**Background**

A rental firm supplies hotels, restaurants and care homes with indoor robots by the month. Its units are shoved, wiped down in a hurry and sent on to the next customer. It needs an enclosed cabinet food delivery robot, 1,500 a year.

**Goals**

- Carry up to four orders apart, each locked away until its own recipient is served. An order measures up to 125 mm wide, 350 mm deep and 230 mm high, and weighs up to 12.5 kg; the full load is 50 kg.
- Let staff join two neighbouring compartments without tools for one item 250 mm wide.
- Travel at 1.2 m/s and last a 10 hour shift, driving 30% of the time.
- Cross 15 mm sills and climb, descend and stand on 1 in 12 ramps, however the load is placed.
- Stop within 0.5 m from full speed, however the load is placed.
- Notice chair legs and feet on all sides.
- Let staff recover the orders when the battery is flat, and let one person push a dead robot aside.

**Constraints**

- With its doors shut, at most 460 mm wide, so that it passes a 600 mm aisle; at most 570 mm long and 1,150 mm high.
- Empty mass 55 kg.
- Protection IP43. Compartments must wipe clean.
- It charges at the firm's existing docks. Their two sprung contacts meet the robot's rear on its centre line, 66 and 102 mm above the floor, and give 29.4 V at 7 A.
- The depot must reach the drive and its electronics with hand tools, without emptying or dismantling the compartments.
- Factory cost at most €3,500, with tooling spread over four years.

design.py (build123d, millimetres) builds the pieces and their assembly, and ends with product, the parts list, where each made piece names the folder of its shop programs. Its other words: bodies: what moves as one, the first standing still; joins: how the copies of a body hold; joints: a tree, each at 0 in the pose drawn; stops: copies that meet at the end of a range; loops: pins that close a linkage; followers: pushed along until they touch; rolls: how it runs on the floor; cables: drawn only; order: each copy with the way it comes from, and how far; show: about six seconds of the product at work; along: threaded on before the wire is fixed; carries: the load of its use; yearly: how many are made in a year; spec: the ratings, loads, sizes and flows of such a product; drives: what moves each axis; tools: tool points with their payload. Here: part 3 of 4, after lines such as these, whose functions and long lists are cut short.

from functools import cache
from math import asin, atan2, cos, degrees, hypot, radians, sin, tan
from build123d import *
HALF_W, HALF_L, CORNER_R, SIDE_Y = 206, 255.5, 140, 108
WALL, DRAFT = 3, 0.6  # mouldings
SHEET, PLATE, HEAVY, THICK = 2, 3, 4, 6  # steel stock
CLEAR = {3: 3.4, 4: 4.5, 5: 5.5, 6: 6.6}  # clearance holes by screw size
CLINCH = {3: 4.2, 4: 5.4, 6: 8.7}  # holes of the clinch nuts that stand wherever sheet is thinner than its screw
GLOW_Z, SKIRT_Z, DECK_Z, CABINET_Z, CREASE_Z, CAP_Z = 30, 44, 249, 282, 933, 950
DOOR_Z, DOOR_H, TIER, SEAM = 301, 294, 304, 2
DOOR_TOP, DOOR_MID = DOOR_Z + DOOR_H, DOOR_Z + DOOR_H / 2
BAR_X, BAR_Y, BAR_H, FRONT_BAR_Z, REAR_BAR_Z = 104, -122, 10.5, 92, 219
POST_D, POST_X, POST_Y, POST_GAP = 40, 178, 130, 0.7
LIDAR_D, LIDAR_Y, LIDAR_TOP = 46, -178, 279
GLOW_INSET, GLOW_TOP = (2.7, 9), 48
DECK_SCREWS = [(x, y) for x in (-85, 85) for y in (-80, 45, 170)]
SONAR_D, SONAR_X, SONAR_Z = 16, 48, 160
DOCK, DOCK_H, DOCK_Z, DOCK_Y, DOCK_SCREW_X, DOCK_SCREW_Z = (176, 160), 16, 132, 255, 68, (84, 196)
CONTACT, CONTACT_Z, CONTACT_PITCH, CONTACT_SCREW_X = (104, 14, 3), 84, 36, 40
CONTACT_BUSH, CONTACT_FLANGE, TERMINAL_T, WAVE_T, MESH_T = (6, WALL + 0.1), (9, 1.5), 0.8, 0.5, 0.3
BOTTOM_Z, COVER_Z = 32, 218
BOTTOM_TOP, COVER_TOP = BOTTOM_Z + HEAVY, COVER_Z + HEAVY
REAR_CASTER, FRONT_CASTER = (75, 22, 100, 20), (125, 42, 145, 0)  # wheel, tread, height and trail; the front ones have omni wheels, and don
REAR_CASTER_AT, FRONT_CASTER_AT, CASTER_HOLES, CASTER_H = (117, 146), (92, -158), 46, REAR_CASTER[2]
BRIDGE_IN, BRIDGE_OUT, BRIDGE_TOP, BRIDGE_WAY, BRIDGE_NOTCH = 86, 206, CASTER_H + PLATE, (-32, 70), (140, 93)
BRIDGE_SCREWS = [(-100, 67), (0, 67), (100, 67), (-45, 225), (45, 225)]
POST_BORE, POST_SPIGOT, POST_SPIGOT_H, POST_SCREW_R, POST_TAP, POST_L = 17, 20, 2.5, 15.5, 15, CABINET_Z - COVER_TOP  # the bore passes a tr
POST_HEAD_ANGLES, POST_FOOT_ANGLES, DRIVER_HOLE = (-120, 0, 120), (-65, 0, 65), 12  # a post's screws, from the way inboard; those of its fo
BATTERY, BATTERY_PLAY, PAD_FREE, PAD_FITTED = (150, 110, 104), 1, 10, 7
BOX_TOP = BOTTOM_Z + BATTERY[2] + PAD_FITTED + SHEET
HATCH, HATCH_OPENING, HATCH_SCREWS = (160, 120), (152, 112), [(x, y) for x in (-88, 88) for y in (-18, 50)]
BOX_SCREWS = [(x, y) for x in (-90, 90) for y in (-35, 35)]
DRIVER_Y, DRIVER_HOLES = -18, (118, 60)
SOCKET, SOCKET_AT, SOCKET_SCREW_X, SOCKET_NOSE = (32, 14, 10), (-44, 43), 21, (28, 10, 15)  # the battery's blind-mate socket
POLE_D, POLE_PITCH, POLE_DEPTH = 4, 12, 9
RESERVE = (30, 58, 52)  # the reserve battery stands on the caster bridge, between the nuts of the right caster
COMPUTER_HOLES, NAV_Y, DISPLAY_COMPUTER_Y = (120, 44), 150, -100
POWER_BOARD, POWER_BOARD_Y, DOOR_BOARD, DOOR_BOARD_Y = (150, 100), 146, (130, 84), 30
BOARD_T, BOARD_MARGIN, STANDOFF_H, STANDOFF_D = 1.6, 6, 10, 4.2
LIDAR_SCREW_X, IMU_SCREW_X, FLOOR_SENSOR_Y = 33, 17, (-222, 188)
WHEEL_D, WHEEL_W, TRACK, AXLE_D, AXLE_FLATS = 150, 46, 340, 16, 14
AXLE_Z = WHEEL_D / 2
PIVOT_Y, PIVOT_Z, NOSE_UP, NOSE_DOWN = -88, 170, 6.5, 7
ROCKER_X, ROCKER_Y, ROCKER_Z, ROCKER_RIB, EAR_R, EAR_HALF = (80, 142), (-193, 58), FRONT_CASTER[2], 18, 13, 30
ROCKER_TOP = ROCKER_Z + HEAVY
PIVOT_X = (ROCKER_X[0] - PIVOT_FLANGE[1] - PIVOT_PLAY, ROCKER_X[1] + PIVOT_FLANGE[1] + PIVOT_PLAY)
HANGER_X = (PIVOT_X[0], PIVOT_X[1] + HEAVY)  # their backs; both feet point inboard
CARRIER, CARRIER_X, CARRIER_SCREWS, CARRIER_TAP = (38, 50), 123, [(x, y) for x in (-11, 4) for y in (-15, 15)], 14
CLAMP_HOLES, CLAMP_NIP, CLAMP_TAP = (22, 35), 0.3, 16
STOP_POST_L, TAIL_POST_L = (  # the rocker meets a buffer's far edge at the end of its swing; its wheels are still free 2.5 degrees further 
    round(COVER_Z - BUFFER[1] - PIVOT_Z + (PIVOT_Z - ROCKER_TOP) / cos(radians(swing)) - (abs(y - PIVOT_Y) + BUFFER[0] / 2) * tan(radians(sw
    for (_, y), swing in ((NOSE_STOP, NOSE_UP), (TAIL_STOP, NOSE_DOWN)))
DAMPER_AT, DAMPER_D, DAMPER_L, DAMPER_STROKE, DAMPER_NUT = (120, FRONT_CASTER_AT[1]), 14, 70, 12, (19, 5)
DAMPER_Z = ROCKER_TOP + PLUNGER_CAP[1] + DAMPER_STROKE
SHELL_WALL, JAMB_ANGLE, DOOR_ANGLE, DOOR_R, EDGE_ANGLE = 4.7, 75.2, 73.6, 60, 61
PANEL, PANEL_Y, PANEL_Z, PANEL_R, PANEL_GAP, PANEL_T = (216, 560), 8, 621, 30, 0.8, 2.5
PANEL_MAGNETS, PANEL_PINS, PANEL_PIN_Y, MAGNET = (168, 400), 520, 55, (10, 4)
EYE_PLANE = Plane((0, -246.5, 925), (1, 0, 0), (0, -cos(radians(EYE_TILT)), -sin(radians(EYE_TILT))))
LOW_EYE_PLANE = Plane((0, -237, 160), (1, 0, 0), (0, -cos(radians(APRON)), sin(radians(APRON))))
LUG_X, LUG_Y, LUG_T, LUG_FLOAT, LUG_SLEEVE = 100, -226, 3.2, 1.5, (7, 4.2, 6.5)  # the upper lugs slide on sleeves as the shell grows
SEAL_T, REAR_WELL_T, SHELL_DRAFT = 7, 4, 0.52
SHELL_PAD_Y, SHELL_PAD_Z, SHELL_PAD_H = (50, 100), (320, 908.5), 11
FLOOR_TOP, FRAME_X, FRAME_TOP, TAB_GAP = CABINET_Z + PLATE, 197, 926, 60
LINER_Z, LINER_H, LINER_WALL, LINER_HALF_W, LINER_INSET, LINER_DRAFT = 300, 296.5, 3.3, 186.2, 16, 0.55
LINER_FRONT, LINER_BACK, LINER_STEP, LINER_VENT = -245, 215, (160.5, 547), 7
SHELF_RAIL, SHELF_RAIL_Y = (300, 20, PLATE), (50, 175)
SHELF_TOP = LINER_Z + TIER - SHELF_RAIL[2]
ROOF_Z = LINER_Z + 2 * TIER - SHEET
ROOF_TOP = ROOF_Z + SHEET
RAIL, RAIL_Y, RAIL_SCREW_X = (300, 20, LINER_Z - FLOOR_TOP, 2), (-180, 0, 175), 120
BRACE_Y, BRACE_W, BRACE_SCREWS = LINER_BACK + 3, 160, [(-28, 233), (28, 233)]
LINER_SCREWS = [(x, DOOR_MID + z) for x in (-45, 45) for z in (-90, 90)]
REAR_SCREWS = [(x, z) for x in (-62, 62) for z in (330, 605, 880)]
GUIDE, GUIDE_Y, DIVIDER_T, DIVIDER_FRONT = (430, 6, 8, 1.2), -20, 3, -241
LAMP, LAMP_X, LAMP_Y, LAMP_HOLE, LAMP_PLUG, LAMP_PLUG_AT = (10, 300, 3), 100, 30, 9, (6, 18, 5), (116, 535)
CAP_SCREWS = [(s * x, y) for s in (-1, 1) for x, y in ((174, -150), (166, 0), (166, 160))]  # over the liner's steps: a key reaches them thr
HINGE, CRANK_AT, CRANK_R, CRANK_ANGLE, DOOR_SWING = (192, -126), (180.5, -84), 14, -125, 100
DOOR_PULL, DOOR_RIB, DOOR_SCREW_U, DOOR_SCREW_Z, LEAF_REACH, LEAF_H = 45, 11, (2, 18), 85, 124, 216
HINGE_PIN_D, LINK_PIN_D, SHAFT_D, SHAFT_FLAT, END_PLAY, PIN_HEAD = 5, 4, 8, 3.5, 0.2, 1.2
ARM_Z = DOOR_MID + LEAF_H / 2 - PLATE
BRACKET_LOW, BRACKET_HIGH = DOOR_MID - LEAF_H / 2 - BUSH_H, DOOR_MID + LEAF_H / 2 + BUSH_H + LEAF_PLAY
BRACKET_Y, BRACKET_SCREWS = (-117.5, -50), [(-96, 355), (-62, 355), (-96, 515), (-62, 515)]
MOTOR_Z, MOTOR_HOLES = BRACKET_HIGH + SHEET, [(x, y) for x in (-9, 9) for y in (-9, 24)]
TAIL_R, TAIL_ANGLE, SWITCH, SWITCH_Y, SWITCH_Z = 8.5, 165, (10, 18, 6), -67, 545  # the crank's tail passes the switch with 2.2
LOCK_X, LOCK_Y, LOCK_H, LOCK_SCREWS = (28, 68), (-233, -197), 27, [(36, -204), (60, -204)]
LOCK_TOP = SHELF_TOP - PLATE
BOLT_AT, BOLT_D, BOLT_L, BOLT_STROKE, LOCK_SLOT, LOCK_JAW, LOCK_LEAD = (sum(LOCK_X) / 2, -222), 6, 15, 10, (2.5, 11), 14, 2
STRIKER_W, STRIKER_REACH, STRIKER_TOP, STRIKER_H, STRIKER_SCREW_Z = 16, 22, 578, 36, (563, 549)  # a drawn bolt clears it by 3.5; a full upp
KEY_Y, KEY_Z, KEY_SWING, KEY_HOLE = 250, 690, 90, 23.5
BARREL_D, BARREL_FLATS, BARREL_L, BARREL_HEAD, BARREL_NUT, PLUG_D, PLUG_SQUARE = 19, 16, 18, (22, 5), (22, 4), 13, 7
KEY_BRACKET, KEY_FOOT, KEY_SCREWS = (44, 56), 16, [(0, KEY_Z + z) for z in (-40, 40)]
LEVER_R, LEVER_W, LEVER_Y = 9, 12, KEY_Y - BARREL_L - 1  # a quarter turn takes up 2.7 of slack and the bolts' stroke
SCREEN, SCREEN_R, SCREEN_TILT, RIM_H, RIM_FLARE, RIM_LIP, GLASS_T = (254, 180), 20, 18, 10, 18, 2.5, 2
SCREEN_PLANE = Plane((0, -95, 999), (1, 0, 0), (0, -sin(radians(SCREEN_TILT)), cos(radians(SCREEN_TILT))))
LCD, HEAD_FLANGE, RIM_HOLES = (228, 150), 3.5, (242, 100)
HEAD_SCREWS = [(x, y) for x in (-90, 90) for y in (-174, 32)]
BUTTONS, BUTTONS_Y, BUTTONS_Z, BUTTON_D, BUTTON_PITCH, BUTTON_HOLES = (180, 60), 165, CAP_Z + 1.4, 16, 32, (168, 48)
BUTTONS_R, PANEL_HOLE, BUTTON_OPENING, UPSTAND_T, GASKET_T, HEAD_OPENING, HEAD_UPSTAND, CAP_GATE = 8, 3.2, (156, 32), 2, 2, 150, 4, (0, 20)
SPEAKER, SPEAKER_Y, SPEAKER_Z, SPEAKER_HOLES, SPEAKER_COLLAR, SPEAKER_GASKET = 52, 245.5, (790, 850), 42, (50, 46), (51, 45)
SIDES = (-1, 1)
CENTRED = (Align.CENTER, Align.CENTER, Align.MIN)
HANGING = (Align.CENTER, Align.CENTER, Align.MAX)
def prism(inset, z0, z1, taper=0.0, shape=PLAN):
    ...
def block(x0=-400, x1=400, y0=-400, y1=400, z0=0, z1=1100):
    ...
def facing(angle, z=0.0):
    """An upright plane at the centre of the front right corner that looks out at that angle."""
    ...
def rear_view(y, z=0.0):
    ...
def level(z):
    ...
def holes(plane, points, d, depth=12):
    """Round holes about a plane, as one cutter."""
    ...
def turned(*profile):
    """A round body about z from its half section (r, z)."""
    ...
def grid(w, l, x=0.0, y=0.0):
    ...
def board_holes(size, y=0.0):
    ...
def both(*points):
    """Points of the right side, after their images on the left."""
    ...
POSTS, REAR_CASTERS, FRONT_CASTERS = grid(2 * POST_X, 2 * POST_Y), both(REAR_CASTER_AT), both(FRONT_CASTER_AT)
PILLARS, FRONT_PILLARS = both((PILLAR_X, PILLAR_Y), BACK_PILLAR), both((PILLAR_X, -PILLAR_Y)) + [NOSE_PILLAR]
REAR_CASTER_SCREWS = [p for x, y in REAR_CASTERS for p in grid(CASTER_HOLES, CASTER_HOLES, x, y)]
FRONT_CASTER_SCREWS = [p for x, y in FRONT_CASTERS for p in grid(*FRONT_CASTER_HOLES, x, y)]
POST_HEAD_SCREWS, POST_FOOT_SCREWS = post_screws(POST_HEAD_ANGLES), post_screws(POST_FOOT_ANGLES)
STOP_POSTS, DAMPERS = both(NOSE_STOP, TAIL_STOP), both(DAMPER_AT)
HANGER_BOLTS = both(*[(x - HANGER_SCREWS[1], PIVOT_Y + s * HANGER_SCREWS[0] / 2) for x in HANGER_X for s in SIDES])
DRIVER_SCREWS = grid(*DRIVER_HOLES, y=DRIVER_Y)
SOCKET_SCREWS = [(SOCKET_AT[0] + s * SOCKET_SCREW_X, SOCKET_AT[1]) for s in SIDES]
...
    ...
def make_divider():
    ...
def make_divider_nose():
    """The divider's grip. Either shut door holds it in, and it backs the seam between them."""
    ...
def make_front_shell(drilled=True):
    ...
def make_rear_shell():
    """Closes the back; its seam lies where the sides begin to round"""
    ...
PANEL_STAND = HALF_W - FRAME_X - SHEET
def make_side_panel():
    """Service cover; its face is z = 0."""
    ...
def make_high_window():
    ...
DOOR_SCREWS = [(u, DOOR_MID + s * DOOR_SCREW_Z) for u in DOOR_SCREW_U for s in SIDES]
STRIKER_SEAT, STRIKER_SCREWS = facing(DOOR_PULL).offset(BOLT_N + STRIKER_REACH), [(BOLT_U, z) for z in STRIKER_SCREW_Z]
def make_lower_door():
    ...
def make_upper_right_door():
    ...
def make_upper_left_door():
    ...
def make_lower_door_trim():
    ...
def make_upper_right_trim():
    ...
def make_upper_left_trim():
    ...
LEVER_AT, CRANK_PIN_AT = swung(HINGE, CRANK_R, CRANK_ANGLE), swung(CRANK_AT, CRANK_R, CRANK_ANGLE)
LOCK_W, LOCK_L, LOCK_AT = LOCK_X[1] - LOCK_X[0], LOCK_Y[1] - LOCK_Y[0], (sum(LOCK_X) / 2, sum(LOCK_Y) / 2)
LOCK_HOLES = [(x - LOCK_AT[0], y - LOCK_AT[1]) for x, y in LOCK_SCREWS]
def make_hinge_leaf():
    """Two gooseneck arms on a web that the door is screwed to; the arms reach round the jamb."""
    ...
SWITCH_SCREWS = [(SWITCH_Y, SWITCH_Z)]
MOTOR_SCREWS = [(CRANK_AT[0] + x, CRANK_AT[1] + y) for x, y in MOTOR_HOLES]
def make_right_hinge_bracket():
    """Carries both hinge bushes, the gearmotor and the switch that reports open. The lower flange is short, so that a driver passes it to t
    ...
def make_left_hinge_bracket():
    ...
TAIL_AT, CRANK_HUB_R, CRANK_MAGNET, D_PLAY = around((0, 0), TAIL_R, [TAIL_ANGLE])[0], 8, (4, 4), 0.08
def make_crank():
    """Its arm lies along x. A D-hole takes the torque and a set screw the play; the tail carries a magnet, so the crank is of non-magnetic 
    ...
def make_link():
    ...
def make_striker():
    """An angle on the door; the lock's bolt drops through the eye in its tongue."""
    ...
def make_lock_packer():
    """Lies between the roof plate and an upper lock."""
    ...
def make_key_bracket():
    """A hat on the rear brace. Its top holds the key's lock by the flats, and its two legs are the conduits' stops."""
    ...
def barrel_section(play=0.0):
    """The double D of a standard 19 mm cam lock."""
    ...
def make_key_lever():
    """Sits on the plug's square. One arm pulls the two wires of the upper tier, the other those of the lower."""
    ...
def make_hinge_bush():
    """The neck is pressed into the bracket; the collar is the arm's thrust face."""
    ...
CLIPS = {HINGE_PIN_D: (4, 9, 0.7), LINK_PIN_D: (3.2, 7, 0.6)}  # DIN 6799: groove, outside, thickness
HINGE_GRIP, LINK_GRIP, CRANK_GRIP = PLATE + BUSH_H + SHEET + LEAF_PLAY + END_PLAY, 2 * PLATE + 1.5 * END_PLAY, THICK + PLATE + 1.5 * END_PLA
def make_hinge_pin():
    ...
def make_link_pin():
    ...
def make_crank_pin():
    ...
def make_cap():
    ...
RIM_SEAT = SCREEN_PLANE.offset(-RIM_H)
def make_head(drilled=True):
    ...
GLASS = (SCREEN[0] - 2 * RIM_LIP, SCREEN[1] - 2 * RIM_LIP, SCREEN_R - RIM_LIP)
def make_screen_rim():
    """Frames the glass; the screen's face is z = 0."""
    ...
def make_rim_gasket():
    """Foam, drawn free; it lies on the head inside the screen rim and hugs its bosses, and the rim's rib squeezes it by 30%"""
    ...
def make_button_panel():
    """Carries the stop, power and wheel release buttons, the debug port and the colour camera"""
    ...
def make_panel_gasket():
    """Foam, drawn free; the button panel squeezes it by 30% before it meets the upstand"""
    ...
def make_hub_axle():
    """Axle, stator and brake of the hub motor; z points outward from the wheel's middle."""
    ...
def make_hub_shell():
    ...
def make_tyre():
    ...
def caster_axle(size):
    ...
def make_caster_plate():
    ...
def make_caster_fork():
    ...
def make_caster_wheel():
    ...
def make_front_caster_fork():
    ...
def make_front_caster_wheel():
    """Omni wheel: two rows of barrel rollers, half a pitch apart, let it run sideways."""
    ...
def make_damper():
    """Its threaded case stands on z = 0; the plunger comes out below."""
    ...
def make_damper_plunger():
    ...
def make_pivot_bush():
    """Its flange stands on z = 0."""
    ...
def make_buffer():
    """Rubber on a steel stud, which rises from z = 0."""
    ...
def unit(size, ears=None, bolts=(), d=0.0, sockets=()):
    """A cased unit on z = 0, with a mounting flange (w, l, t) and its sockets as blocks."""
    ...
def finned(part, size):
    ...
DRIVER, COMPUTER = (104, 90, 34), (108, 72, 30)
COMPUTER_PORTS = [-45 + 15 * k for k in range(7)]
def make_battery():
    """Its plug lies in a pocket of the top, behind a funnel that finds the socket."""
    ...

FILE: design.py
def make_battery_socket():
    with BuildPart() as p:
        add(unit(SOCKET, (2 * SOCKET_SCREW_X + 8, SOCKET[1], 3), [(s * SOCKET_SCREW_X, 0) for s in SIDES], CLEAR[3]))
        with BuildSketch():
            RectangleRounded(*SOCKET_NOSE[:2], 2)
        extrude(amount=-SOCKET_NOSE[2])
        with Locations((0, 0, -SOCKET_NOSE[2])):
            with GridLocations(POLE_PITCH, 0, 2, 1):
                Cylinder(POLE_D / 2, POLE_DEPTH, align=CENTRED, mode=Mode.SUBTRACT)
    return p.part


def make_battery_pad():
    """Foam, drawn free; the box squeezes it by 30%."""
    return unit((100, 44, PAD_FREE))


def make_reserve_battery():
    """Feeds the brakes through the release button when the pack has cut out."""
    return unit(RESERVE)


def make_driver():
    sockets = [(-60, 60, -12, 12, 10, 24), (-30, -6, 40, 53, 8, 22), (14, 28, 40, 50, 10, 20)]
    return finned(unit(DRIVER, (130, 90, 3), grid(*DRIVER_HOLES), CLEAR[4], sockets), DRIVER)


def make_computer():
    sockets = [(x - 6, x + 6, 30, 39, 9, 19) for x in COMPUTER_PORTS]
    return finned(unit(COMPUTER, (132, 58, 3), grid(*COMPUTER_HOLES), CLEAR[4], sockets), COMPUTER)


def make_lidar():
    with BuildPart() as p:
        add(unit((50, 50, 21), (76, 14, 3), [(s * LIDAR_SCREW_X, 0) for s in SIDES], CLEAR[3], [(-6, 6, 20, 29, 5, 13)]))
        Cylinder(LIDAR_D / 2, LIDAR_TOP - COVER_TOP, align=CENTRED)
        fillet(p.edges().sort_by(Axis.Z)[-1], 3)
    return p.part


def make_inertial_unit():
    return unit((22, 30, 10), (42, 12, 3), [(s * IMU_SCREW_X, 0) for s in SIDES], CLEAR[3], [(-5, 5, -19, -10, 2, 8)])


def make_floor_sensor():
    """Looks down through the bottom plate."""
    with BuildPart() as p:
        add(unit((22, 16, 10), (42, 12, 3), [(s * IMU_SCREW_X, 0) for s in SIDES], CLEAR[3], [(-4, 4, 6, 12, 2, 8)]))
        Cylinder(DRIVER_HOLE / 2 - 0.5, HEAVY - 1, align=HANGING)
    return p.part


def depth_camera(size):
    """Looks along z from z = 0; two M3 holes lie in its back."""
    with BuildPart() as p:
        with BuildSketch():
            RectangleRounded(*size[:2], 3)
        extrude(amount=-size[2])
        with Locations(*[(x * size[0] / 4, 0) for x in (-1, 0, 1)]):
            Cylinder(3.5, 0.8, align=HANGING, mode=Mode.SUBTRACT)
        add(holes(level(-size[2]), [(s * EYE_SCREW_X, 0) for s in SIDES], 3), mode=Mode.SUBTRACT)
        add(block(size[0] / 2 - 1, size[0] / 2 + 3, -4, 4, 3 - size[2], 9 - size[2]))
    return p.part


def make_low_camera():
    return depth_camera(LOW_EYE)


def make_high_camera():
    return depth_camera(HIGH_EYE)


def make_grommet():
    r = POST_BORE / 2
    return turned((r - 1, -8), (r - 0.3, -8), (r + 0.1, -7), (r + 0.1, 0), (r + 0.7, 0), (r + 0.7, 1.5), (r, 1.5), (r - 1, 0))


def make_sonar():
    return turned((0, 1), (6, 1), (6, 1.5), (9.5, 1.5), (9.5, 0), (SONAR_D / 2, 0), (SONAR_D / 2, -16), (4, -16), (4, -20), (0, -20))


def make_glow_strip():
    with BuildPart() as p:
        add(prism(GLOW_INSET[0], GLOW_Z, GLOW_TOP))
        add(prism(GLOW_INSET[1], GLOW_Z, GLOW_TOP), mode=Mode.SUBTRACT)
        fillet(p.faces().sort_by(Axis.Z)[0].outer_wire().edges(), 4)
    return p.part


BAR_LAMP_X, BAR_LAMP_Y = BAR_X + 10, BAR_Y - 14


def make_bar_lamp():
    with BuildPart() as p:
        add(prism(BAR_LAMP_INSET, -2.5, 2.5) - prism(BAR_LAMP_INSET + 1.6, -2.5, 2.5))
        add(block(x0=BAR_LAMP_X, y1=BAR_LAMP_Y, z0=-5), mode=Mode.INTERSECT)
    return p.part


def make_bay_lamp():
    return unit(LAMP)


def make_lamp_plug():
    return unit(LAMP_PLUG)


def make_ring_terminal():
    with BuildPart() as p:
        with BuildSketch():
            Circle(4)
            Rectangle(9, 4, align=(Align.MIN, Align.CENTER))
            Circle(1.6, mode=Mode.SUBTRACT)
        extrude(amount=TERMINAL_T)
        with Locations((8, 0, 2.5)):
            Cylinder(2.3, 9, rotation=(0, 90, 0), align=CENTRED)
    return p.part


def make_carrier_mesh():
    return unit((104, 28, MESH_T))


def make_rear_mesh():
    with BuildPart() as p:
        add(prism(WALL, 909, 931) - prism(WALL + MESH_T, 909, 931))
        add(block(-62, 62, y0=0), mode=Mode.INTERSECT)
    return p.part


def make_door_lock():
    """Hangs from z = 0. Bevels lead the striker into the slot between case and jaw, and the bolt crosses it."""
    y, (jaw, slot) = BOLT_AT[1] - LOCK_AT[1], (z - LOCK_H for z in LOCK_SLOT)
    front, back, lip = -LOCK_L / 2, y + STRIKER_W / 2 + 3, y - STRIKER_W / 2
    with BuildPart() as p:
        with BuildSketch():
            RectangleRounded(LOCK_W, LOCK_L, 2)
        extrude(amount=-LOCK_H)
        with BuildSketch(Plane.YZ):
            Polygon((front, -LOCK_H), (back, -LOCK_H), (back, slot), (front + 2 * LOCK_LEAD, slot), (front, slot + LOCK_LEAD), align=None)
        extrude(amount=LOCK_W / 2, both=True, mode=Mode.SUBTRACT)
        with BuildSketch(Plane.YZ):
            Polygon((lip, -LOCK_H), (back, -LOCK_H), (back, jaw), (lip + 2 * LOCK_LEAD, jaw), (lip, jaw - LOCK_LEAD), align=None)
        extrude(amount=LOCK_JAW / 2, both=True)
        add(Pos(0, y, -LOCK_H) * ring(BOLT_D + 0.1, 0, 0.5 + BOLT_STROKE + BOLT_L), mode=Mode.SUBTRACT)
        add(Pos(0, y, -LOCK_H) * ring(BOLT_D + 1, 0, 0.5))
        add(holes(level(0), LOCK_HOLES, 4, 17), mode=Mode.SUBTRACT)
    return p.part


def make_lock_bolt():
    return turned((0, 0), (BOLT_D / 2 - 1, 0), (BOLT_D / 2, 1), (BOLT_D / 2, BOLT_L), (0, BOLT_L))


def plug_stop(reach, angle):
    """A sector round the plug's inner end: its lug, or the groove that the lug runs in."""
    with BuildPart() as p:
        with BuildSketch(Plane.XZ):
            with Locations((0, -BARREL_L)):
                Rectangle(reach, 2, align=Align.MIN)
        revolve(axis=Axis.Z, revolution_arc=angle)
    return p.part


def make_key_lock():
    """The barrel of the cam lock; its head stands on z = 0."""
    with BuildPart() as p:
        extrude(barrel_section(), -BARREL_L)
        Cylinder(BARREL_HEAD[0] / 2, BARREL_HEAD[1], align=CENTRED)
        chamfer(p.edges().sort_by(Axis.Z)[-1], 1)
        Hole(PLUG_D / 2 + 0.05)
        add(holes(level(BARREL_HEAD[1]), [(0, 0)], PLUG_D + 2.1, 3), mode=Mode.SUBTRACT)
        add(plug_stop(PLUG_D / 2 + 1.1, 30 + KEY_SWING), mode=Mode.SUBTRACT)
    return p.part


def make_key_plug():
    r, face, end = PLUG_D / 2, BARREL_HEAD[1], LEVER_Y - KEY_Y
    with BuildPart() as p:
        add(turned((0, face), (r + 1, face), (r + 1, face - 1.45), (r, face - 1.45), (r, end), (0, end)))
        add(plug_stop(r + 1, 30))
        with Locations((0, 0, face)):  # keyway
            Box(2, 8, 12, align=HANGING, mode=Mode.SUBTRACT)
        with BuildSketch(level(end)):
            Rectangle(PLUG_SQUARE, PLUG_SQUARE, rotation=-KEY_SWING / 2)
        extrude(amount=0.2 - SHEET)
        add(holes(level(end), [(0, 0)], 5, 16), mode=Mode.SUBTRACT)
    return p.part


def make_door_seal():
    """Foam strip of one door, drawn free; the shut door's rib squeezes it by 29%. The divider passes its inner end."""
    with BuildPart() as p:
        add(prism(LINER_INSET - SEAL_T, -SEAL_T / 2, SEAL_T / 2) - prism(LINER_INSET, -SEAL_T / 2, SEAL_T / 2))
        add(block(DIVIDER_T, 152, y1=0, z0=-5), mode=Mode.INTERSECT)
    return p.part


def make_shell_pad():
    """Holds the front shell's free ends to the side frames; drawn with its two halves pressed together."""
    wall = [(HALF_W - SHELL_WALL + (y + SIDE_Y) * tan(radians(SHELL_DRAFT)), y) for y in SHELL_PAD_Y]
    with BuildPart() as p:
        with BuildSketch():
            Polygon(*wall, *[(FRAME_X + SHEET, y) for y in reversed(SHELL_PAD_Y)], align=None)
        extrude(amount=SHELL_PAD_H / 2, both=True)
    return p.part


GEARBOX = (32, 46, 25)


def make_gearmotor():
    """Worm gearmotor; its output comes down through z = 0 at the origin."""
    with BuildPart() as p:
        with BuildSketch():
            with Locations((0, 8)):
                RectangleRounded(*GEARBOX[:2], 2)
        extrude(amount=GEARBOX[2])
        with Locations(rear_view(31, 12.5)):
            Cylinder(12.2, 31, align=CENTRED)
            Box(8, 6, 35, align=CENTRED)
        add(holes(level(0), MOTOR_HOLES, 3, 14), mode=Mode.SUBTRACT)
        bore = SHAFT_D / 2 + 0.03
        add(turned((0, 20.1), (bore, 20.1), (bore, 14.1), (10, 14.1), (10, 8), (bore, 8), (bore, 0), (0, 0)), mode=Mode.SUBTRACT)
    return p.part


def make_gearmotor_shaft():
    r, low = SHAFT_D / 2, ARM_Z - MOTOR_Z
    with BuildPart() as p:
        add(turned((0, 20), (r, 20), (r, 14), (9.8, 14), (9.8, 8.05), (r, 8.05), (r, low + 0.4), (r - 0.4, low), (0, low)))
        add(block(SHAFT_FLAT, 5, -5, 5, low, -2), mode=Mode.SUBTRACT)
    return p.part


def make_door_switch():
    with BuildPart() as p:
        with Locations((0, SWITCH[1] / 2 - 4)):
            Box(*SWITCH, align=CENTRED)
        Hole(1.6)
    return p.part


def make_screen():
    with BuildPart() as p:
        with BuildSketch():
            RectangleRounded(GLASS[0] - 2, GLASS[1] - 2, GLASS[2] - 1)
        extrude(amount=-GLASS_T)
        Box(*LCD, 8, align=HANGING)
        with Locations((0, 25)):
            Box(110, 60, 16, align=HANGING)
    return p.part


def make_speaker():
    with BuildPart() as p:
        with BuildSketch():
            RectangleRounded(SPEAKER, SPEAKER, 5)
            with Locations(*grid(SPEAKER_HOLES, SPEAKER_HOLES)):
                Circle(1.6, mode=Mode.SUBTRACT)
        extrude(amount=-3)
        add(turned((0, -3), (23, -3), (14, -12), (16, -12), (16, -22), (0, -22)))
        add(turned((0, 0), (22, 0), (7, -7), (0, -5)), mode=Mode.SUBTRACT)
    return p.part


def make_antenna():
    return unit((14, 70, 0.6))


BUTTON_DEPTH = 20


def panel_part(*head):
    """Goes through the button panel from above on an M16 x 1 thread."""
    return turned(*head, (BUTTON_D / 2, 0), (BUTTON_D / 2, -12), (6.5, -12), (6.5, -BUTTON_DEPTH), (0, -BUTTON_DEPTH))


def make_stop_button():
    return panel_part((0, 18), (10, 17), (14, 15), (14, 10), (7, 9), (7, 4), (10, 4), (10, 0))


def make_push_button():
    return panel_part((0, 2.5), (6, 2.5), (6, 1.5), (7, 1.5), (7, 2), (9, 1.5), (9, 0))


def make_debug_port():
    with BuildPart() as p:
        add(panel_part((0, 2), (9.5, 2), (9.5, 0)))
        with BuildSketch(level(2)):
            SlotOverall(8.4, 2.6)  # USB-C
        extrude(amount=-7, mode=Mode.SUBTRACT)
    return p.part


def make_colour_camera():
    return panel_part((0, 10), (4, 9.3), (7, 7), (8, 6), (10, 6), (10, 0))


def ring(d, bore, h):
    with BuildPart() as p:
        Cylinder(d / 2, h, align=CENTRED)
        if bore:
            Hole(bore / 2)
    return p.part


def nut(d, across, h):
    with BuildPart() as p:
        with BuildSketch():
            RegularPolygon(across / 2, 6, major_radius=False)
            Circle(d / 2, mode=Mode.SUBTRACT)
        extrude(amount=h)
    return p.part


def make_insert():
    return turned((2, 0), (2.5, 0), (2.5, -6), (2, -6))


def clinch_nut(d):
    """Its body stands on z = 0, and its shank lies in the sheet."""
    r, h = {3: (3.15, 1.5), 4: (3.95, 2), 6: (5.5, 4)}[d]
    return turned((d / 2, h), (r, h), (r, 0), (CLINCH[d] / 2, 0), (CLINCH[d] / 2, -0.9), (d / 2, -0.9))


def e_clip(groove, outside, t):
    with BuildPart() as p:
        add(ring(outside, groove, t))
        add(block(0, outside, -0.42 * groove, 0.42 * groove), mode=Mode.SUBTRACT)
    return p.part


def screw(name):
    """A standard screw by its name; the head bears on z = 0."""
    kind, size = name.split()
    d, length = (float(v) for v in size.lstrip("M").split("x"))
    r = d / 2
    tip = [(r, 0.12 * d - length), (0.39 * d, -length), (0, -length)]
    if kind == "ISO4762":
        head = {3: 5.5, 4: 7, 5: 8.5, 6: 10}[d] / 2
        profile, key = [(0, d), (head - 0.08 * d, d), (head, 0.9 * d), (head, 0), (r, 0)], {3: 2.5, 4: 3, 5: 4, 6: 5}[d]
    elif kind == "ISO7380":
        head, k = {3: 5.7, 4: 7.6, 5: 9.5, 6: 10.5}[d] / 2, 0.55 * d
        profile, key = [(0, k), (0.42 * head, k), (0.9 * head, 0.4 * k), (head, 0.15 * k), (head, 0), (r, 0)], {3: 2, 4: 2.5, 5: 3, 6: 4}[d]
    elif kind == "ISO10642":
        profile, key = [(0, 0), (1.12 * d, 0), (r, -0.62 * d)], 2
    elif kind == "ISO4026":
        profile, key = [(0, 0), (r, 0)], 1.5
    else:
        profile, key = [(0, 0.83 * d), (0.62 * d, 0.83 * d), (0.95 * d, 0.45 * d), (0.95 * d, 0), (r, 0)], 0.6 * d
        tip = [(r, 0.8 * d - length), (0.1 * d, -length), (0, -length)]
    with BuildPart() as p:
        add(turned(*profile, *tip))
        with BuildSketch(level(profile[0][1])):
            if kind == "TAPPING":
                Rectangle(1.4 * key, 0.3 * key)
                Rectangle(0.3 * key, 1.4 * key)
            else:
                RegularPolygon(key / 2, 6, major_radius=False)
        extrude(amount=-0.4 * d, mode=Mode.SUBTRACT)
    return p.part


# ================================================================ Where every copy stands
UP, DOWN, FORWARD, BACK = (0, 0, 1), (0, 0, -1), (0, -1, 0), (0, 1, 0)


def place(point, axis=UP, x_dir=None):
    return Plane(tuple(point), x_dir or ((0, 1, 0) if abs(Vector(axis).X) > 0.99 else (1, 0, 0)), axis).location


def standing(points, z, axis=UP):
    return [place((x, y, z), axis) for x, y in points]


def upon(plane, points, z=0.0, flip=False):
    return [plane.location * Pos(x, y, z) * Rot(180 * flip, 0, 0) for x, y in points]


def flipped(side, tier=0):
    """A right-hand door piece turned over for the left side, and raised to its tier."""
    return Pos(0, 0, DOOR_MID + tier * TIER) * Rot(0, 0 if side > 0 else 180, 0) * Pos(0, 0, -DOOR_MID)


DOORS = [(side, tier) for tier in (0, 1) for side in SIDES]
DOOR_NAMES = [f"{('lower', 'upper')[tier]} {'right' if side > 0 else 'left'}" for side, tier in DOORS]
SIDE_NAMES = ("left", "right")
CASTERS = [(f"{end} {name}", piece, k + 1) for end, piece in (("rear", "Caster"), ("front", "Front caster")) for k, name in enumerate(SIDE_NAMES)]


def at_doors(points, axis=UP, turn=None):
    """Places at all four doors, from (x, y, z) at the lower right one; with turn, flat pieces that are turned over on the left."""
    out = []
    for side, tier in DOORS:
        for x, y, z, *own in points:
            a = own[0] if own else axis
            point = (side * x, y, z + tier * TIER)
            out.append(place(point, (side * a[0], a[1], a[2]), None if a[0] else (side, 0, 0)) if turn is None else Pos(point) * Rot(0, 0 if side > 0 else 180, 0) * Rot(0, 0, turn))
    return out


HUBS = [place((s * TRACK / 2, 0, AXLE_Z), (s, 0, 0)) for s in SIDES]
BUFFERS = [Pos(x, y, COVER_Z - length) for (x, y), length in zip(STOP_POSTS, 2 * [STOP_POST_L, TAIL_POST_L])]
KEY, KEY_LEVER = place((0, KEY_Y, KEY_Z), BACK), place((0, LEVER_Y - SHEET, KEY_Z), BACK) * Rot(0, 0, -KEY_SWING / 2)
CRANKS = at_doors([(*CRANK_AT, ARM_Z + THICK / 2)], turn=CRANK_ANGLE - 90)
LINK_Z = ARM_Z - END_PLAY - PLATE
LINK_MID = [(a + b) / 2 for a, b in zip(LEVER_AT, CRANK_PIN_AT)]
LINK_TURN = degrees(atan2(HINGE[1] - CRANK_AT[1], HINGE[0] - CRANK_AT[0]))
LOW_ARM_TOP = 2 * DOOR_MID - ARM_Z
DOCK_PLANE = rear_view(DOCK_Y, DOCK_Z)
CEILING_TILT = 2 * LINER_DRAFT
BUTTON_PLACES = [Pos((k - 2) * BUTTON_PITCH, BUTTONS_Y, BUTTONS_Z + SHEET) for k in range(5)]
PANELS = [place((s * HALF_W, PANEL_Y, PANEL_Z), (s, 0, 0)) for s in SIDES]
POWER_BOARD_Z, DOOR_BOARD_Z = CASTER_H + STANDOFF_H, ROOF_Z + STANDOFF_H
TIERS = [Pos(0, 0, k * TIER) for k in (0, 1)]
HERE = [Location()]
LOCKS = [Pos(s * LOCK_AT[0], LOCK_AT[1], LOCK_TOP + t * TIER) for s, t in DOORS]
STRIKERS = [Pos(s * BOLT_AT[0], BOLT_AT[1], t * TIER) * Rot(0, 0, (s - 1) * DOOR_PULL) * Pos(-BOLT_AT[0], -BOLT_AT[1]) for s, t in DOORS]
# behind each contact screw: bush, ring terminal if it takes the lead, wave washer and nut
BUSH_BACK, LEAD_SCREWS = -CONTACT_BUSH[1] - CONTACT_FLANGE[1], CONTACT_SCREWS[::3]
WAVE_WASHERS = [upon(DOCK_PLANE, [p], BUSH_BACK - TERMINAL_T * (p in LEAD_SCREWS), flip=True)[0] for p in CONTACT_SCREWS]


def under_ceiling(x, y):
    return Pos(x, y, ceiling(y)) * Rot(180 - CEILING_TILT, 0, 0)


AT = {
    # base
    "Bottom plate": HERE, "Cover plate": HERE, "Battery box": HERE, "Battery hatch": HERE, "Low camera bracket": HERE, "Base shell": HERE, "Base trim": HERE, "Low window": HERE, "Glow strip": HERE,
    "Caster bridge": HERE, "Left rocker": HERE, "Right rocker": HERE,
    "Caster plate": standing(REAR_CASTERS, CASTER_H), "Caster fork": standing(REAR_CASTERS, CASTER_H), "Front caster fork": standing(FRONT_CASTERS, ROCKER_Z),
    **{f"{piece} wheel": [at * place(caster_axle(size), (1, 0, 0)) for at in standing(points, size[2])]
       for piece, points, size in (("Caster", REAR_CASTERS, REAR_CASTER), ("Front caster", FRONT_CASTERS, FRONT_CASTER))},
    "Pillar": standing(PILLARS, BRIDGE_TOP), "Front pillar": standing(FRONT_PILLARS, BOTTOM_TOP),
    "Post": [Pos(x, y, COVER_TOP) * Rot(0, 0, 180 * (x > 0)) for x, y in POSTS],
    "Grommet": [*[place((s * POST_X, POST_Y, z), way) for s in SIDES for z, way in ((COVER_TOP - POST_SPIGOT_H, DOWN), (CABINET_Z + POST_SPIGOT_H, UP))],
                place((BRIDGE_WAY[0], BRIDGE_IN - 2 * PLATE, BRIDGE_WAY[1]), FORWARD)],
    "Pivot hanger": [place((s * x, PIVOT_Y, PIVOT_Z), UP, (-s, 0, 0)) for s in SIDES for x in HANGER_X],
    "Pivot shaft": [place((s * PIVOT_X[0], PIVOT_Y, PIVOT_Z), (s, 0, 0)) for s in SIDES],
    "Pivot bush": [place((s * x, PIVOT_Y, PIVOT_Z), (s * way, 0, 0)) for s in SIDES for x, way in zip(ROCKER_X, SIDES)],
    "Stop post": BUFFERS[::2], "Tail post": BUFFERS[1::2], "Buffer": BUFFERS,
    "Damper": standing(DAMPERS, DAMPER_Z), "Damper plunger": standing(DAMPERS, DAMPER_Z), "Damper nut": standing(DAMPERS, COVER_Z, DOWN) + standing(DAMPERS, COVER_TOP),
    "Wheel carrier": [place((s * CARRIER_X, 0, ROCKER_Z), DOWN, (s, 0, 0)) for s in SIDES], "Axle clamp": standing(both((CARRIER_X, 0)), CLAMP_Z, DOWN),
    "Hub motor axle": HUBS, "Hub motor shell": HUBS, "Hub motor tyre": HUBS,
    "Battery": [Pos(0, 0, BOTTOM_Z)], "Battery pad": [Pos(0, 0, BOTTOM_Z + BATTERY[2])], "Battery socket": standing([SOCKET_AT], BOX_TOP), "Wheel driver": [Pos(0, DRIVER_Y, BOX_TOP)],
    "Reserve battery": [Pos(*REAR_CASTER_AT, BRIDGE_TOP)], "Power board": [Pos(0, POWER_BOARD_Y, POWER_BOARD_Z)], "Navigation computer": standing([(0, NAV_Y)], COVER_Z, DOWN),
    "Standoff": standing(board_holes(POWER_BOARD, POWER_BOARD_Y), CASTER_H) + standing(board_holes(DOOR_BOARD, DOOR_BOARD_Y), ROOF_Z),
    "Lidar": [Pos(0, LIDAR_Y, COVER_TOP)], "Inertial unit": [Pos(0, 0, COVER_TOP)], "Low camera": [LOW_EYE_PLANE.location],
    "Light bar": BAR_PLACES, "Bar lamp": BAR_PLACES,
    "Sonar": upon(DOCK_PLANE, SONARS), "Floor sensor": [Pos(0, y, BOTTOM_TOP) * Rot(0, 0, 180 * (y > 0)) for y in FLOOR_SENSOR_Y],
    "Contact carrier": [DOCK_PLANE.location], "Contact": upon(DOCK_PLANE, [(0, CONTACT_Z - DOCK_Z + s * CONTACT_PITCH / 2) for s in SIDES]),
    "Contact bush": upon(DOCK_PLANE, CONTACT_SCREWS, BUSH_BACK), "Ring terminal": [at * Rot(0, 0, 180 * k) for k, at in enumerate(upon(DOCK_PLANE, LEAD_SCREWS, BUSH_BACK, flip=True))],
    "Wave washer": WAVE_WASHERS, "Contact nut": [at * Pos(0, 0, WAVE_T) for at in WAVE_WASHERS],
    "Carrier mesh": upon(DOCK_PLANE, [(0, CARRIER_VENT_Y)], -WALL, flip=True),
    # cabinet
    "Floor plate": HERE, "Shelf": HERE, "Shelf doubler": HERE, "Roof plate": HERE, "Left side frame": HERE, "Right side frame": HERE, "Rear brace": HERE, "Front shell": HERE, "Rear shell": HERE,
    "Floor rail": standing([(0, y) for y in RAIL_Y], FLOOR_TOP), "Shelf rail": standing([(0, y) for y in SHELF_RAIL_Y], SHELF_TOP), "Liner": TIERS, "Divider": TIERS,
    "Divider nose": [tier * Pos(0, DIVIDER_FRONT, DOOR_MID) for tier in TIERS], "Lug sleeve": standing(LUGS, ROOF_TOP), "Rear mesh": HERE,
    "Lamp plug": [tier * place((s * LAMP_PLUG_AT[0], LINER_BACK, LAMP_PLUG_AT[1]), BACK) for tier in TIERS for s in SIDES],
    "Divider guide": [tier * at * Rot(0, 0, 90) for tier in TIERS for at in (Pos(0, GUIDE_Y, LINER_Z + LINER_WALL), under_ceiling(0, GUIDE_Y))],
    "Bay lamp": [tier * under_ceiling(s * LAMP_X, LAMP_Y) for tier in TIERS for s in SIDES],
    "Door seal": [flipped(*d) * Pos(0, 0, z) for d in DOORS for z in (DOOR_Z + 2.5, DOOR_TOP - 2.5)],
    "Shell pad": [Pos(0, 0, z) * Rot(0, 180 * (s < 0), 0) for s in SIDES for z in SHELL_PAD_Z],
    "Side panel": PANELS, "Panel magnet": [at * Pos(x, y, -PANEL_STAND) for at in PANELS for x, y in grid(*PANEL_MAGNETS)],
    "High window": [EYE_PLANE.location], "High camera": [HIGH_EYE_PLANE.location], "High camera bracket": HERE,
    "Door board": [Pos(0, DOOR_BOARD_Y, DOOR_BOARD_Z)], "Display computer": [Pos(0, DISPLAY_COMPUTER_Y, ROOF_TOP)],
    # doors
    "Lower door": [flipped(s) for s in SIDES], "Lower door trim": [flipped(s) for s in SIDES],
    "Upper left door": TIERS[1:], "Upper right door": TIERS[1:], "Upper left trim": TIERS[1:], "Upper right trim": TIERS[1:],
    "Hinge leaf": [flipped(*d) for d in DOORS], "Left hinge bracket": TIERS, "Right hinge bracket": TIERS,
    "Hinge bush": at_doors([(*HINGE, BRACKET_LOW, UP), (*HINGE, BRACKET_HIGH, DOWN)]),
    "Hinge pin": at_doors([(*HINGE, LOW_ARM_TOP, UP), (*HINGE, ARM_Z, DOWN)]),
    "Hinge clip": at_doors([(*HINGE, LOW_ARM_TOP - HINGE_GRIP, DOWN), (*HINGE, ARM_Z + HINGE_GRIP, UP)]),
    "Gearmotor": [Pos(s * CRANK_AT[0], CRANK_AT[1], MOTOR_Z + t * TIER) for s, t in DOORS],
    "Gearmotor shaft": [place((s * CRANK_AT[0], CRANK_AT[1], MOTOR_Z + t * TIER), UP, Plane(at).y_dir) for (s, t), at in zip(DOORS, CRANKS)],
    "Crank": CRANKS, "Crank magnet": [at * Pos(*TAIL_AT, -CRANK_MAGNET[1] / 2) for at in CRANKS],

    "Link": [Pos(s * LINK_MID[0], LINK_MID[1], LINK_Z + t * TIER) * Rot(0, 0, s * LINK_TURN) for s, t in DOORS],
    "Link pin": at_doors([(*LEVER_AT, LINK_Z)], DOWN), "Crank pin": at_doors([(*CRANK_PIN_AT, ARM_Z + THICK)]),
    "Link clip": at_doors([(*LEVER_AT, LINK_Z + LINK_GRIP, UP), (*CRANK_PIN_AT, ARM_Z + THICK - CRANK_GRIP, DOWN)]),
    "Door switch": [place((s * (FRAME_X - SHEET), y, z + t * TIER), (-s, 0, 0), (0, -s, 0)) for s, t in DOORS for y, z in SWITCH_SCREWS],
    "Door lock": LOCKS, "Lock packer": LOCKS[2:], "Striker": STRIKERS,
    "Lock bolt": [at * Pos(0, BOLT_AT[1] - LOCK_AT[1], 0.5 - LOCK_H) for at in LOCKS],
    "Key bracket": HERE, "Key lock": [KEY], "Key plug": [KEY], "Key nut": [place((0, KEY_Y - SHEET, KEY_Z), FORWARD)], "Key lever": [KEY_LEVER],
    # top
    "Cap": HERE, "Head": HERE, "Screen rim": [SCREEN_PLANE.location], "Screen": [SCREEN_PLANE.location], "Rim gasket": [RIM_SEAT.location],
    "Cap insert": standing(CAP_SCREWS, ROOF_TOP, DOWN), "Button panel": [Pos(0, BUTTONS_Y, BUTTONS_Z)], "Panel gasket": [Pos(0, BUTTONS_Y, CAP_Z)],
    "Debug port": BUTTON_PLACES[:1], "Push button": BUTTON_PLACES[1:2], "Stop button": BUTTON_PLACES[2:3], "Release button": BUTTON_PLACES[3:4], "Colour camera": BUTTON_PLACES[4:],
    "Panel nut": [at * Pos(0, 0, -SHEET) * Rot(180, 0, 0) for at in BUTTON_PLACES],
    "Speaker": upon(SPEAKER_SEAT, SPEAKERS), "Speaker mesh": upon(SPEAKER_SEAT, SPEAKERS), "Speaker gasket": upon(SPEAKER_SEAT, SPEAKERS, MESH_T),
    "Antenna": standing([(s * 165, -80) for s in SIDES], CAP_Z - WALL, DOWN),
}

DOOR_SCREW_SEAT = facing(DOOR_PULL).offset(LEAF_REACH - PLATE)
SCREWS = {  # those in metal go in with medium thread locker
    "Bridge screw": ("ISO7380 M4x8", standing(BRIDGE_SCREWS, BOTTOM_TOP + PLATE)),
    "Caster screw": ("ISO7380 M6x12", standing(REAR_CASTER_SCREWS, CASTER_H - 3, DOWN) + standing(FRONT_CASTER_SCREWS, ROCKER_Z - 3, DOWN)),
    "Pillar screw": ("ISO7380 M6x16", standing(PILLARS, CASTER_H, DOWN) + standing(FRONT_PILLARS, BOTTOM_Z, DOWN) + standing(PILLARS + FRONT_PILLARS, COVER_TOP)),
    "Stop screw": ("ISO7380 M6x16", standing(STOP_POSTS, COVER_TOP)),
    "Hanger screw": ("ISO7380 M6x12", standing(HANGER_BOLTS, COVER_TOP)),
    "Pivot screw": ("ISO7380 M6x16", [place((s * (x + way * HEAVY), PIVOT_Y, PIVOT_Z), (s * way, 0, 0)) for s in SIDES for x, way in zip(PIVOT_X, SIDES)]),
    "Rocker screw": ("ISO7380 M6x16", standing(both(*CARRIER_BOLTS), ROCKER_TOP)),
    "Clamp screw": ("ISO4762 M5x20", standing(both(*grid(*CLAMP_HOLES, x=CARRIER_X)), CLAMP_Z - THICK, DOWN)),
    "Socket screw": ("ISO7380 M3x8", standing(SOCKET_SCREWS, BOX_TOP + 3)),
    "Box screw": ("ISO7380 M4x8", standing(BOX_SCREWS, BOTTOM_Z, DOWN)),
    "Hatch screw": ("ISO7380 M4x6", standing(HATCH_SCREWS, BOTTOM_Z - SHEET, DOWN)),
    "Driver screw": ("ISO7380 M4x8", standing(DRIVER_SCREWS, BOX_TOP + 3)),
    "Computer screw": ("ISO7380 M4x8", standing(grid(*COMPUTER_HOLES, y=NAV_Y), COVER_Z - 3, DOWN) + standing(grid(*COMPUTER_HOLES, y=DISPLAY_COMPUTER_Y), ROOF_TOP + 3)),
    "Board screw": ("ISO7380 M3x6", [at * Pos(0, 0, STANDOFF_H + BOARD_T) for at in AT["Standoff"]]),
    "Camera screw": ("ISO7380 M3x6", [at for seat in (LOW_EYE_SEAT, HIGH_EYE_SEAT) for at in upon(seat, [(s * EYE_SCREW_X, 0) for s in SIDES], -SHEET, flip=True)]),
    "Camera bracket screw": ("ISO7380 M4x8", standing(LOW_EYE_FOOT, COVER_Z - SHEET, DOWN) + standing(EYE_FOOT, ROOF_TOP + SHEET)),
    "Sensor screw": ("ISO7380 M3x8", standing([(s * x, y) for x, y in ((LIDAR_SCREW_X, LIDAR_Y), (IMU_SCREW_X, 0)) for s in SIDES], COVER_TOP + 3) + standing(FLOOR_SENSOR_SCREWS, BOTTOM_TOP + 3)),
    "Deck screw": ("ISO7380 M4x8", standing(DECK_SCREWS, COVER_TOP + WALL)),
    "Contact screw": ("ISO10642 M3x16", upon(DOCK_PLANE, CONTACT_SCREWS, CONTACT[2])),
    "Carrier screw": ("ISO7380 M4x8", upon(DOCK_PLANE, DOCK_SCREWS, WALL - DOCK_DEPTH)),
    "Post screw": ("ISO7380 M5x16", standing(POST_FOOT_SCREWS, COVER_Z, DOWN) + standing(POST_HEAD_SCREWS, FLOOR_TOP)),
    "Rail screw": ("ISO7380 M3x5", standing(FLOOR_RAIL_SCREWS, FLOOR_TOP + RAIL[3])),
    "Frame screw": ("ISO7380 M4x8", [place((s * (FRAME_X + SHEET), y, z), (s, 0, 0)) for s in SIDES for y, z in TAB_SCREWS]),
    "Bracket screw": ("ISO7380 M4x6", at_doors([(FRAME_X + SHEET, y, z) for y, z in BRACKET_SCREWS], (1, 0, 0))),
    "Motor screw": ("ISO7380 M3x6", at_doors([(x, y, BRACKET_HIGH) for x, y in MOTOR_SCREWS], DOWN)),
    "Switch screw": ("ISO7380 M3x10", [at * Pos(0, 0, SWITCH[2]) for at in AT["Door switch"]]),  # the switch is set by swinging it about this screw
    "Set screw": ("ISO4026 M3x4", [at * place((0, SHAFT_FLAT + 4, 0), BACK) for at in CRANKS]),
    "Door screw": ("TAPPING 3.5x13", [flipped(*d) * at for d in DOORS for at in upon(DOOR_SCREW_SEAT, DOOR_SCREWS, flip=True)]),
    "Striker screw": ("TAPPING 3.5x13", [striker * at for striker in STRIKERS for at in upon(STRIKER_SEAT, STRIKER_SCREWS, -PLATE, flip=True)]),
    "Lower lock screw": ("ISO7380 M4x10", standing(both(*LOCK_SCREWS), SHELF_TOP)),
    "Upper lock screw": ("ISO7380 M4x12", standing(both(*LOCK_SCREWS), ROOF_TOP)),
    "Lug screw": ("ISO7380 M4x12", standing(LUGS, ROOF_TOP + LUG_SLEEVE[2])),
    "Floor screw": ("ISO7380 M3x6", standing(LUGS, FLOOR_TOP + LUG_T) + standing(BRACE_SCREWS, FLOOR_TOP + SHEET)),
    "Roof screw": ("ISO7380 M4x8", standing(BRACE_SCREWS, ROOF_Z - SHEET, DOWN)),
    "Liner screw": ("TAPPING 4.2x13", [tier * place((x, BRACE_Y + SHEET, z), BACK) for tier in TIERS for x, z in LINER_SCREWS]),
    "Rear screw": ("ISO7380 M4x8", [place((x, BRACE_Y + SHEET + REAR_WELL_T, z), BACK) for x, z in REAR_SCREWS]),
    "Cap screw": ("ISO7380 M4x8", standing(CAP_SCREWS, ROOF_Z, DOWN)),
    "Head screw": ("TAPPING 3.5x13", standing(HEAD_SCREWS, CAP_Z - WALL, DOWN)),
    "Rim screw": ("TAPPING 2.9x9.5", upon(RIM_SEAT, grid(*RIM_HOLES), -HEAD_FLANGE, flip=True)),
    "Button panel screw": ("TAPPING 2.9x9.5", standing(grid(*BUTTON_HOLES, y=BUTTONS_Y), BUTTONS_Z + SHEET)),
    "Speaker screw": ("TAPPING 2.9x9.5", upon(SPEAKER_SEAT, SPEAKER_SCREWS, -3, flip=True)),
    "Key bracket screw": ("ISO7380 M4x6", [place((x, BRACE_Y + 2 * SHEET, z), BACK) for x, z in KEY_SCREWS]),
    "Key lever screw": ("ISO7380 M5x8", [KEY_LEVER * Rot(180, 0, 0)]),
}
AT.update({name: places for name, (_, places) in SCREWS.items()})

BRACKET_COPIES = [f"{'Right' if side > 0 else 'Left'} hinge bracket-{tier + 1}" for side, tier in DOORS]
ROCKER_COPIES = ["Left rocker-1", "Right rocker-1"]


def behind(screws, grip, *sheets):
    """A clinch nut for each screw, grip behind its head, with the sheet that it is pressed into; the sheets take equal shares."""
    return [(at * Pos(0, 0, -grip) * Rot(180, 0, 0), sheets[k * len(sheets) // len(screws)]) for k, at in enumerate(screws)]


TAB_NUTS = [(sheet, t) for _ in SIDES for sheet, t in (("Floor plate-1", PLATE), ("Shelf-1", PLATE), ("Roof plate-1", SHEET))]
NUTS = {
    "Clinch nut M6": [
        *behind(AT["Caster screw"][:8], 3 + PLATE, "Caster bridge-1"), *behind(AT["Caster screw"][8:], 3 + HEAVY, *ROCKER_COPIES),
        *behind(AT["Hanger screw"], 2 * HEAVY, *[f"Pivot hanger-{k}" for k in range(1, 5)])],
    "Clinch nut M4": [
        *behind(AT["Carrier screw"][:2], WALL + PLATE, "Caster bridge-1"),
        *behind(AT["Driver screw"], 3 + SHEET, "Battery box-1"), *behind(AT["Box screw"], HEAVY + SHEET, "Battery box-1"),
        *behind(AT["Bracket screw"], 2 * SHEET, *BRACKET_COPIES), *behind(AT["Rear screw"], REAR_WELL_T + SHEET, "Rear brace-1"), *behind(AT["Key bracket screw"], 2 * SHEET, "Rear brace-1"),
        *[nut for k, (sheet, t) in enumerate(TAB_NUTS) for nut in behind(AT["Frame screw"][4 * k:4 * k + 4], SHEET + t, sheet)],
        *behind(AT["Computer screw"][4:], 3 + SHEET, "Roof plate-1"), *behind(AT["Lug screw"], LUG_SLEEVE[2] + SHEET, "Roof plate-1"),
        *behind(AT["Camera bracket screw"][2:] + AT["Roof screw"], 2 * SHEET, "Roof plate-1")],
    "Clinch nut M3": behind(AT["Switch screw"], SWITCH[2] + SHEET, *BRACKET_COPIES) + behind(AT["Socket screw"], 3 + SHEET, "Battery box-1"),
}
AT.update({name: [at for at, _ in nuts] for name, nuts in NUTS.items()})


def copies(name, shape=None):
    shape = shape or screw(SCREWS[name][0])
    return [at * shape for at in AT[name]]


if __name__ == "__main__":
    assembly = Compound(children=[
        Location() * make_bottom_plate(),  # Bottom plate-1
        Location() * make_cover_plate(),  # Cover plate-1
        Location() * make_battery_box(),  # Battery box-1
        Location() * make_battery_hatch(),  # Battery hatch-1
        Location() * make_low_camera_bracket(),  # Low camera bracket-1
        Location() * make_base_shell(),  # Base shell-1
        Location() * make_base_trim(),  # Base trim-1
        Location() * make_low_window(),  # Low window-1
        Location() * make_glow_strip(),  # Glow strip-1
        *copies("Caster bridge", make_caster_bridge()),  # Caster bridge
        *copies("Caster plate", make_caster_plate()),  # Caster plate
        *copies("Caster fork", make_caster_fork()),  # Caster fork
        *copies("Caster wheel", make_caster_wheel()),  # Caster wheel
        *copies("Front caster fork", make_front_caster_fork()),  # Front caster fork
        *copies("Front caster wheel", make_front_caster_wheel()),  # Front caster wheel
        *copies("Pillar", make_pillar()),  # Pillar
        *copies("Front pillar", make_front_pillar()),  # Front pillar
        *copies("Post", make_post()),  # Post
        *copies("Grommet", make_grommet()),  # Grommet
        *copies("Left rocker", make_left_rocker()),  # Left rocker
        *copies("Right rocker", make_right_rocker()),  # Right rocker
        *copies("Pivot hanger", make_pivot_hanger()),  # Pivot hanger
        *copies("Pivot shaft", make_pivot_shaft()),  # Pivot shaft
        *copies("Pivot bush", make_pivot_bush()),  # Pivot bush
        *copies("Wheel carrier", make_wheel_carrier()),  # Wheel carrier
        *copies("Axle clamp", make_axle_clamp()),  # Axle clamp
        *copies("Stop post", make_stop_post()),  # Stop post
        *copies("Tail post", make_tail_post()),  # Tail post
        *copies("Buffer", make_buffer()),  # Buffer
        *copies("Damper", make_damper()),  # Damper
        *copies("Damper plunger", make_damper_plunger()),  # Damper plunger
        *copies("Damper nut", nut(DAMPER_D, *DAMPER_NUT)),  # Damper nut
        *copies("Hub motor axle", make_hub_axle()),  # Hub motor axle
        *copies("Hub motor shell", make_hub_shell()),  # Hub motor shell
        *copies("Hub motor tyre", make_tyre()),  # Hub motor tyre
        *copies("Battery", make_battery()),  # Battery
        *copies("Battery pad", make_battery_pad()),  # Battery pad
        *copies("Battery socket", make_battery_socket()),  # Battery socket
        *copies("Reserve battery", make_reserve_battery()),  # Reserve battery
        *copies("Wheel driver", make_driver()),  # Wheel driver
        *copies("Power board", make_power_board()),  # Power board
        *copies("Navigation computer", make_computer()),  # Navigation computer
        *copies("Standoff", ring(STANDOFF_D, 3, STANDOFF_H)),  # Standoff
        *copies("Lidar", make_lidar()),  # Lidar
        *copies("Inertial unit", make_inertial_unit()),  # Inertial unit
        *copies("Low camera", make_low_camera()),  # Low camera
        *copies("Light bar", make_light_bar()),  # Light bar
        *copies("Bar lamp", make_bar_lamp()),  # Bar lamp
        *copies("Sonar", make_sonar()),  # Sonar
        *copies("Floor sensor", make_floor_sensor()),  # Floor sensor
        *copies("Contact carrier", make_contact_carrier()),  # Contact carrier
        *copies("Contact", make_contact()),  # Contact
        *copies("Contact bush", make_contact_bush()),  # Contact bush
        *copies("Ring terminal", make_ring_terminal()),  # Ring terminal
        *copies("Wave washer", ring(7, 3.2, WAVE_T)),  # Wave washer
        *copies("Contact nut", nut(3, 5.5, 2.4)),  # Contact nut
        *copies("Carrier mesh", make_carrier_mesh()),  # Carrier mesh
        Location() * make_floor_plate(),  # Floor plate-1
        Location() * make_shelf(),  # Shelf-1
        Location() * make_shelf_doubler(),  # Shelf doubler-1
        Location() * make_roof_plate(),  # Roof plate-1
        Location() * make_left_side_frame(),  # Left side frame-1
        Location() * make_right_side_frame(),  # Right side frame-1
        Location() * make_rear_brace(),  # Rear brace-1
        Location() * make_front_shell(),  # Front shell-1
        Location() * make_rear_shell(),  # Rear shell-1
        *copies("Floor rail", make_floor_rail()),  # Floor rail
        *copies("Shelf rail", make_shelf_rail()),  # Shelf rail
        *copies("Rear mesh", make_rear_mesh()),  # Rear mesh
        *copies("Lug sleeve", ring(*LUG_SLEEVE)),  # Lug sleeve
        *copies("Liner", make_liner()),  # Liner
        *copies("Divider", make_divider()),  # Divider
        *copies("Divider nose", make_divider_nose()),  # Divider nose
        *copies("Divider guide", make_divider_guide()),  # Divider guide
        *copies("Bay lamp", make_bay_lamp()),  # Bay lamp
        *copies("Lamp plug", make_lamp_plug()),  # Lamp plug
        *copies("Door seal", make_door_seal()),  # Door seal
        *copies("Shell pad", make_shell_pad()),  # Shell pad
        *copies("Side panel", make_side_panel()),  # Side panel
        *copies("Panel magnet", ring(MAGNET[0], 0, MAGNET[1])),  # Panel magnet
        *copies("High window", make_high_window()),  # High window
        *copies("High camera", make_high_camera()),  # High camera
        Location() * make_high_camera_bracket(),  # High camera bracket-1
        *copies("Door board", make_door_board()),  # Door board
        *copies("Display computer", make_computer()),  # Display computer
        *copies("Lower door", make_lower_door()),  # Lower door
        *copies("Lower door trim", make_lower_door_trim()),  # Lower door trim
        *copies("Upper left door", make_upper_left_door()),  # Upper left door
        *copies("Upper right door", make_upper_right_door()),  # Upper right door
        *copies("Upper left trim", make_upper_left_trim()),  # Upper left trim
        *copies("Upper right trim", make_upper_right_trim()),  # Upper right trim
        *copies("Hinge leaf", make_hinge_leaf()),  # Hinge leaf
        *copies("Left hinge bracket", make_left_hinge_bracket()),  # Left hinge bracket
        *copies("Right hinge bracket", make_right_hinge_bracket()),  # Right hinge bracket
        *copies("Hinge bush", make_hinge_bush()),  # Hinge bush
        *copies("Hinge pin", make_hinge_pin()),  # Hinge pin
        *copies("Hinge clip", e_clip(*CLIPS[HINGE_PIN_D])),  # Hinge clip
        *copies("Gearmotor", make_gearmotor()),  # Gearmotor
        *copies("Gearmotor shaft", make_gearmotor_shaft()),  # Gearmotor shaft
        *copies("Crank", make_crank()),  # Crank
        *copies("Crank magnet", ring(CRANK_MAGNET[0], 0, CRANK_MAGNET[1])),  # Crank magnet
        *copies("Link", make_link()),  # Link
        *copies("Link pin", make_link_pin()),  # Link pin
        *copies("Crank pin", make_crank_pin()),  # Crank pin
        *copies("Link clip", e_clip(*CLIPS[LINK_PIN_D])),  # Link clip
        *copies("Door switch", make_door_switch()),  # Door switch
        *copies("Door lock", make_door_lock()),  # Door lock
        *copies("Lock bolt", make_lock_bolt()),  # Lock bolt
        *copies("Lock packer", make_lock_packer()),  # Lock packer
        *copies("Striker", make_striker()),  # Striker
        Location() * make_key_bracket(),  # Key bracket-1
        *copies("Key lock", make_key_lock()),  # Key lock
        *copies("Key plug", make_key_plug()),  # Key plug
        *copies("Key nut", nut(BARREL_D, *BARREL_NUT)),  # Key nut
        *copies("Key lever", make_key_lever()),  # Key lever
        Location() * make_cap(),  # Cap-1
        Location() * make_head(),  # Head-1
        *copies("Screen rim", make_screen_rim()),  # Screen rim
        *copies("Rim gasket", make_rim_gasket()),  # Rim gasket
        *copies("Screen", make_screen()),  # Screen
        *copies("Cap insert", make_insert()),  # Cap insert
        *copies("Button panel", make_button_panel()),  # Button panel
        *copies("Panel gasket", make_panel_gasket()),  # Panel gasket
        *copies("Debug port", make_debug_port()),  # Debug port
        *copies("Push button", make_push_button()),  # Push button
        *copies("Stop button", make_stop_button()),  # Stop button
        *copies("Release button", make_push_button()),  # Release button
        *copies("Colour camera", make_colour_camera()),  # Colour camera
        *copies("Panel nut", nut(BUTTON_D, 19, 3)),  # Panel nut
        *copies("Speaker", make_speaker()),  # Speaker
        *copies("Speaker mesh", ring(SPEAKER_GASKET[0], 0, MESH_T)),  # Speaker mesh
        *copies("Speaker gasket", ring(*SPEAKER_GASKET, GASKET_T)),  # Speaker gasket
        *copies("Antenna", make_antenna()),  # Antenna
        *copies("Bridge screw"),  # Bridge screw
        *copies("Caster screw"),  # Caster screw
        *copies("Pillar screw"),  # Pillar screw
        *copies("Stop screw"),  # Stop screw
        *copies("Hanger screw"),  # Hanger screw
        *copies("Pivot screw"),  # Pivot screw
        *copies("Rocker screw"),  # Rocker screw
        *copies("Socket screw"),  # Socket screw
        *copies("Clamp screw"),  # Clamp screw
        *copies("Box screw"),  # Box screw
        *copies("Hatch screw"),  # Hatch screw
        *copies("Driver screw"),  # Driver screw
        *copies("Computer screw"),  # Computer screw
        *copies("Board screw"),  # Board screw
        *copies("Camera screw"),  # Camera screw
        *copies("Camera bracket screw"),  # Camera bracket screw
        *copies("Sensor screw"),  # Sensor screw
        *copies("Deck screw"),  # Deck screw
        *copies("Contact screw"),  # Contact screw
        *copies("Carrier screw"),  # Carrier screw
        *copies("Post screw"),  # Post screw
        *copies("Rail screw"),  # Rail screw
        *copies("Frame screw"),  # Frame screw
        *copies("Bracket screw"),  # Bracket screw
        *copies("Motor screw"),  # Motor screw
        *copies("Switch screw"),  # Switch screw
        *copies("Set screw"),  # Set screw
        *copies("Door screw"),  # Door screw
        *copies("Striker screw"),  # Striker screw
        *copies("Lower lock screw"),  # Lower lock screw
        *copies("Upper lock screw"),  # Upper lock screw
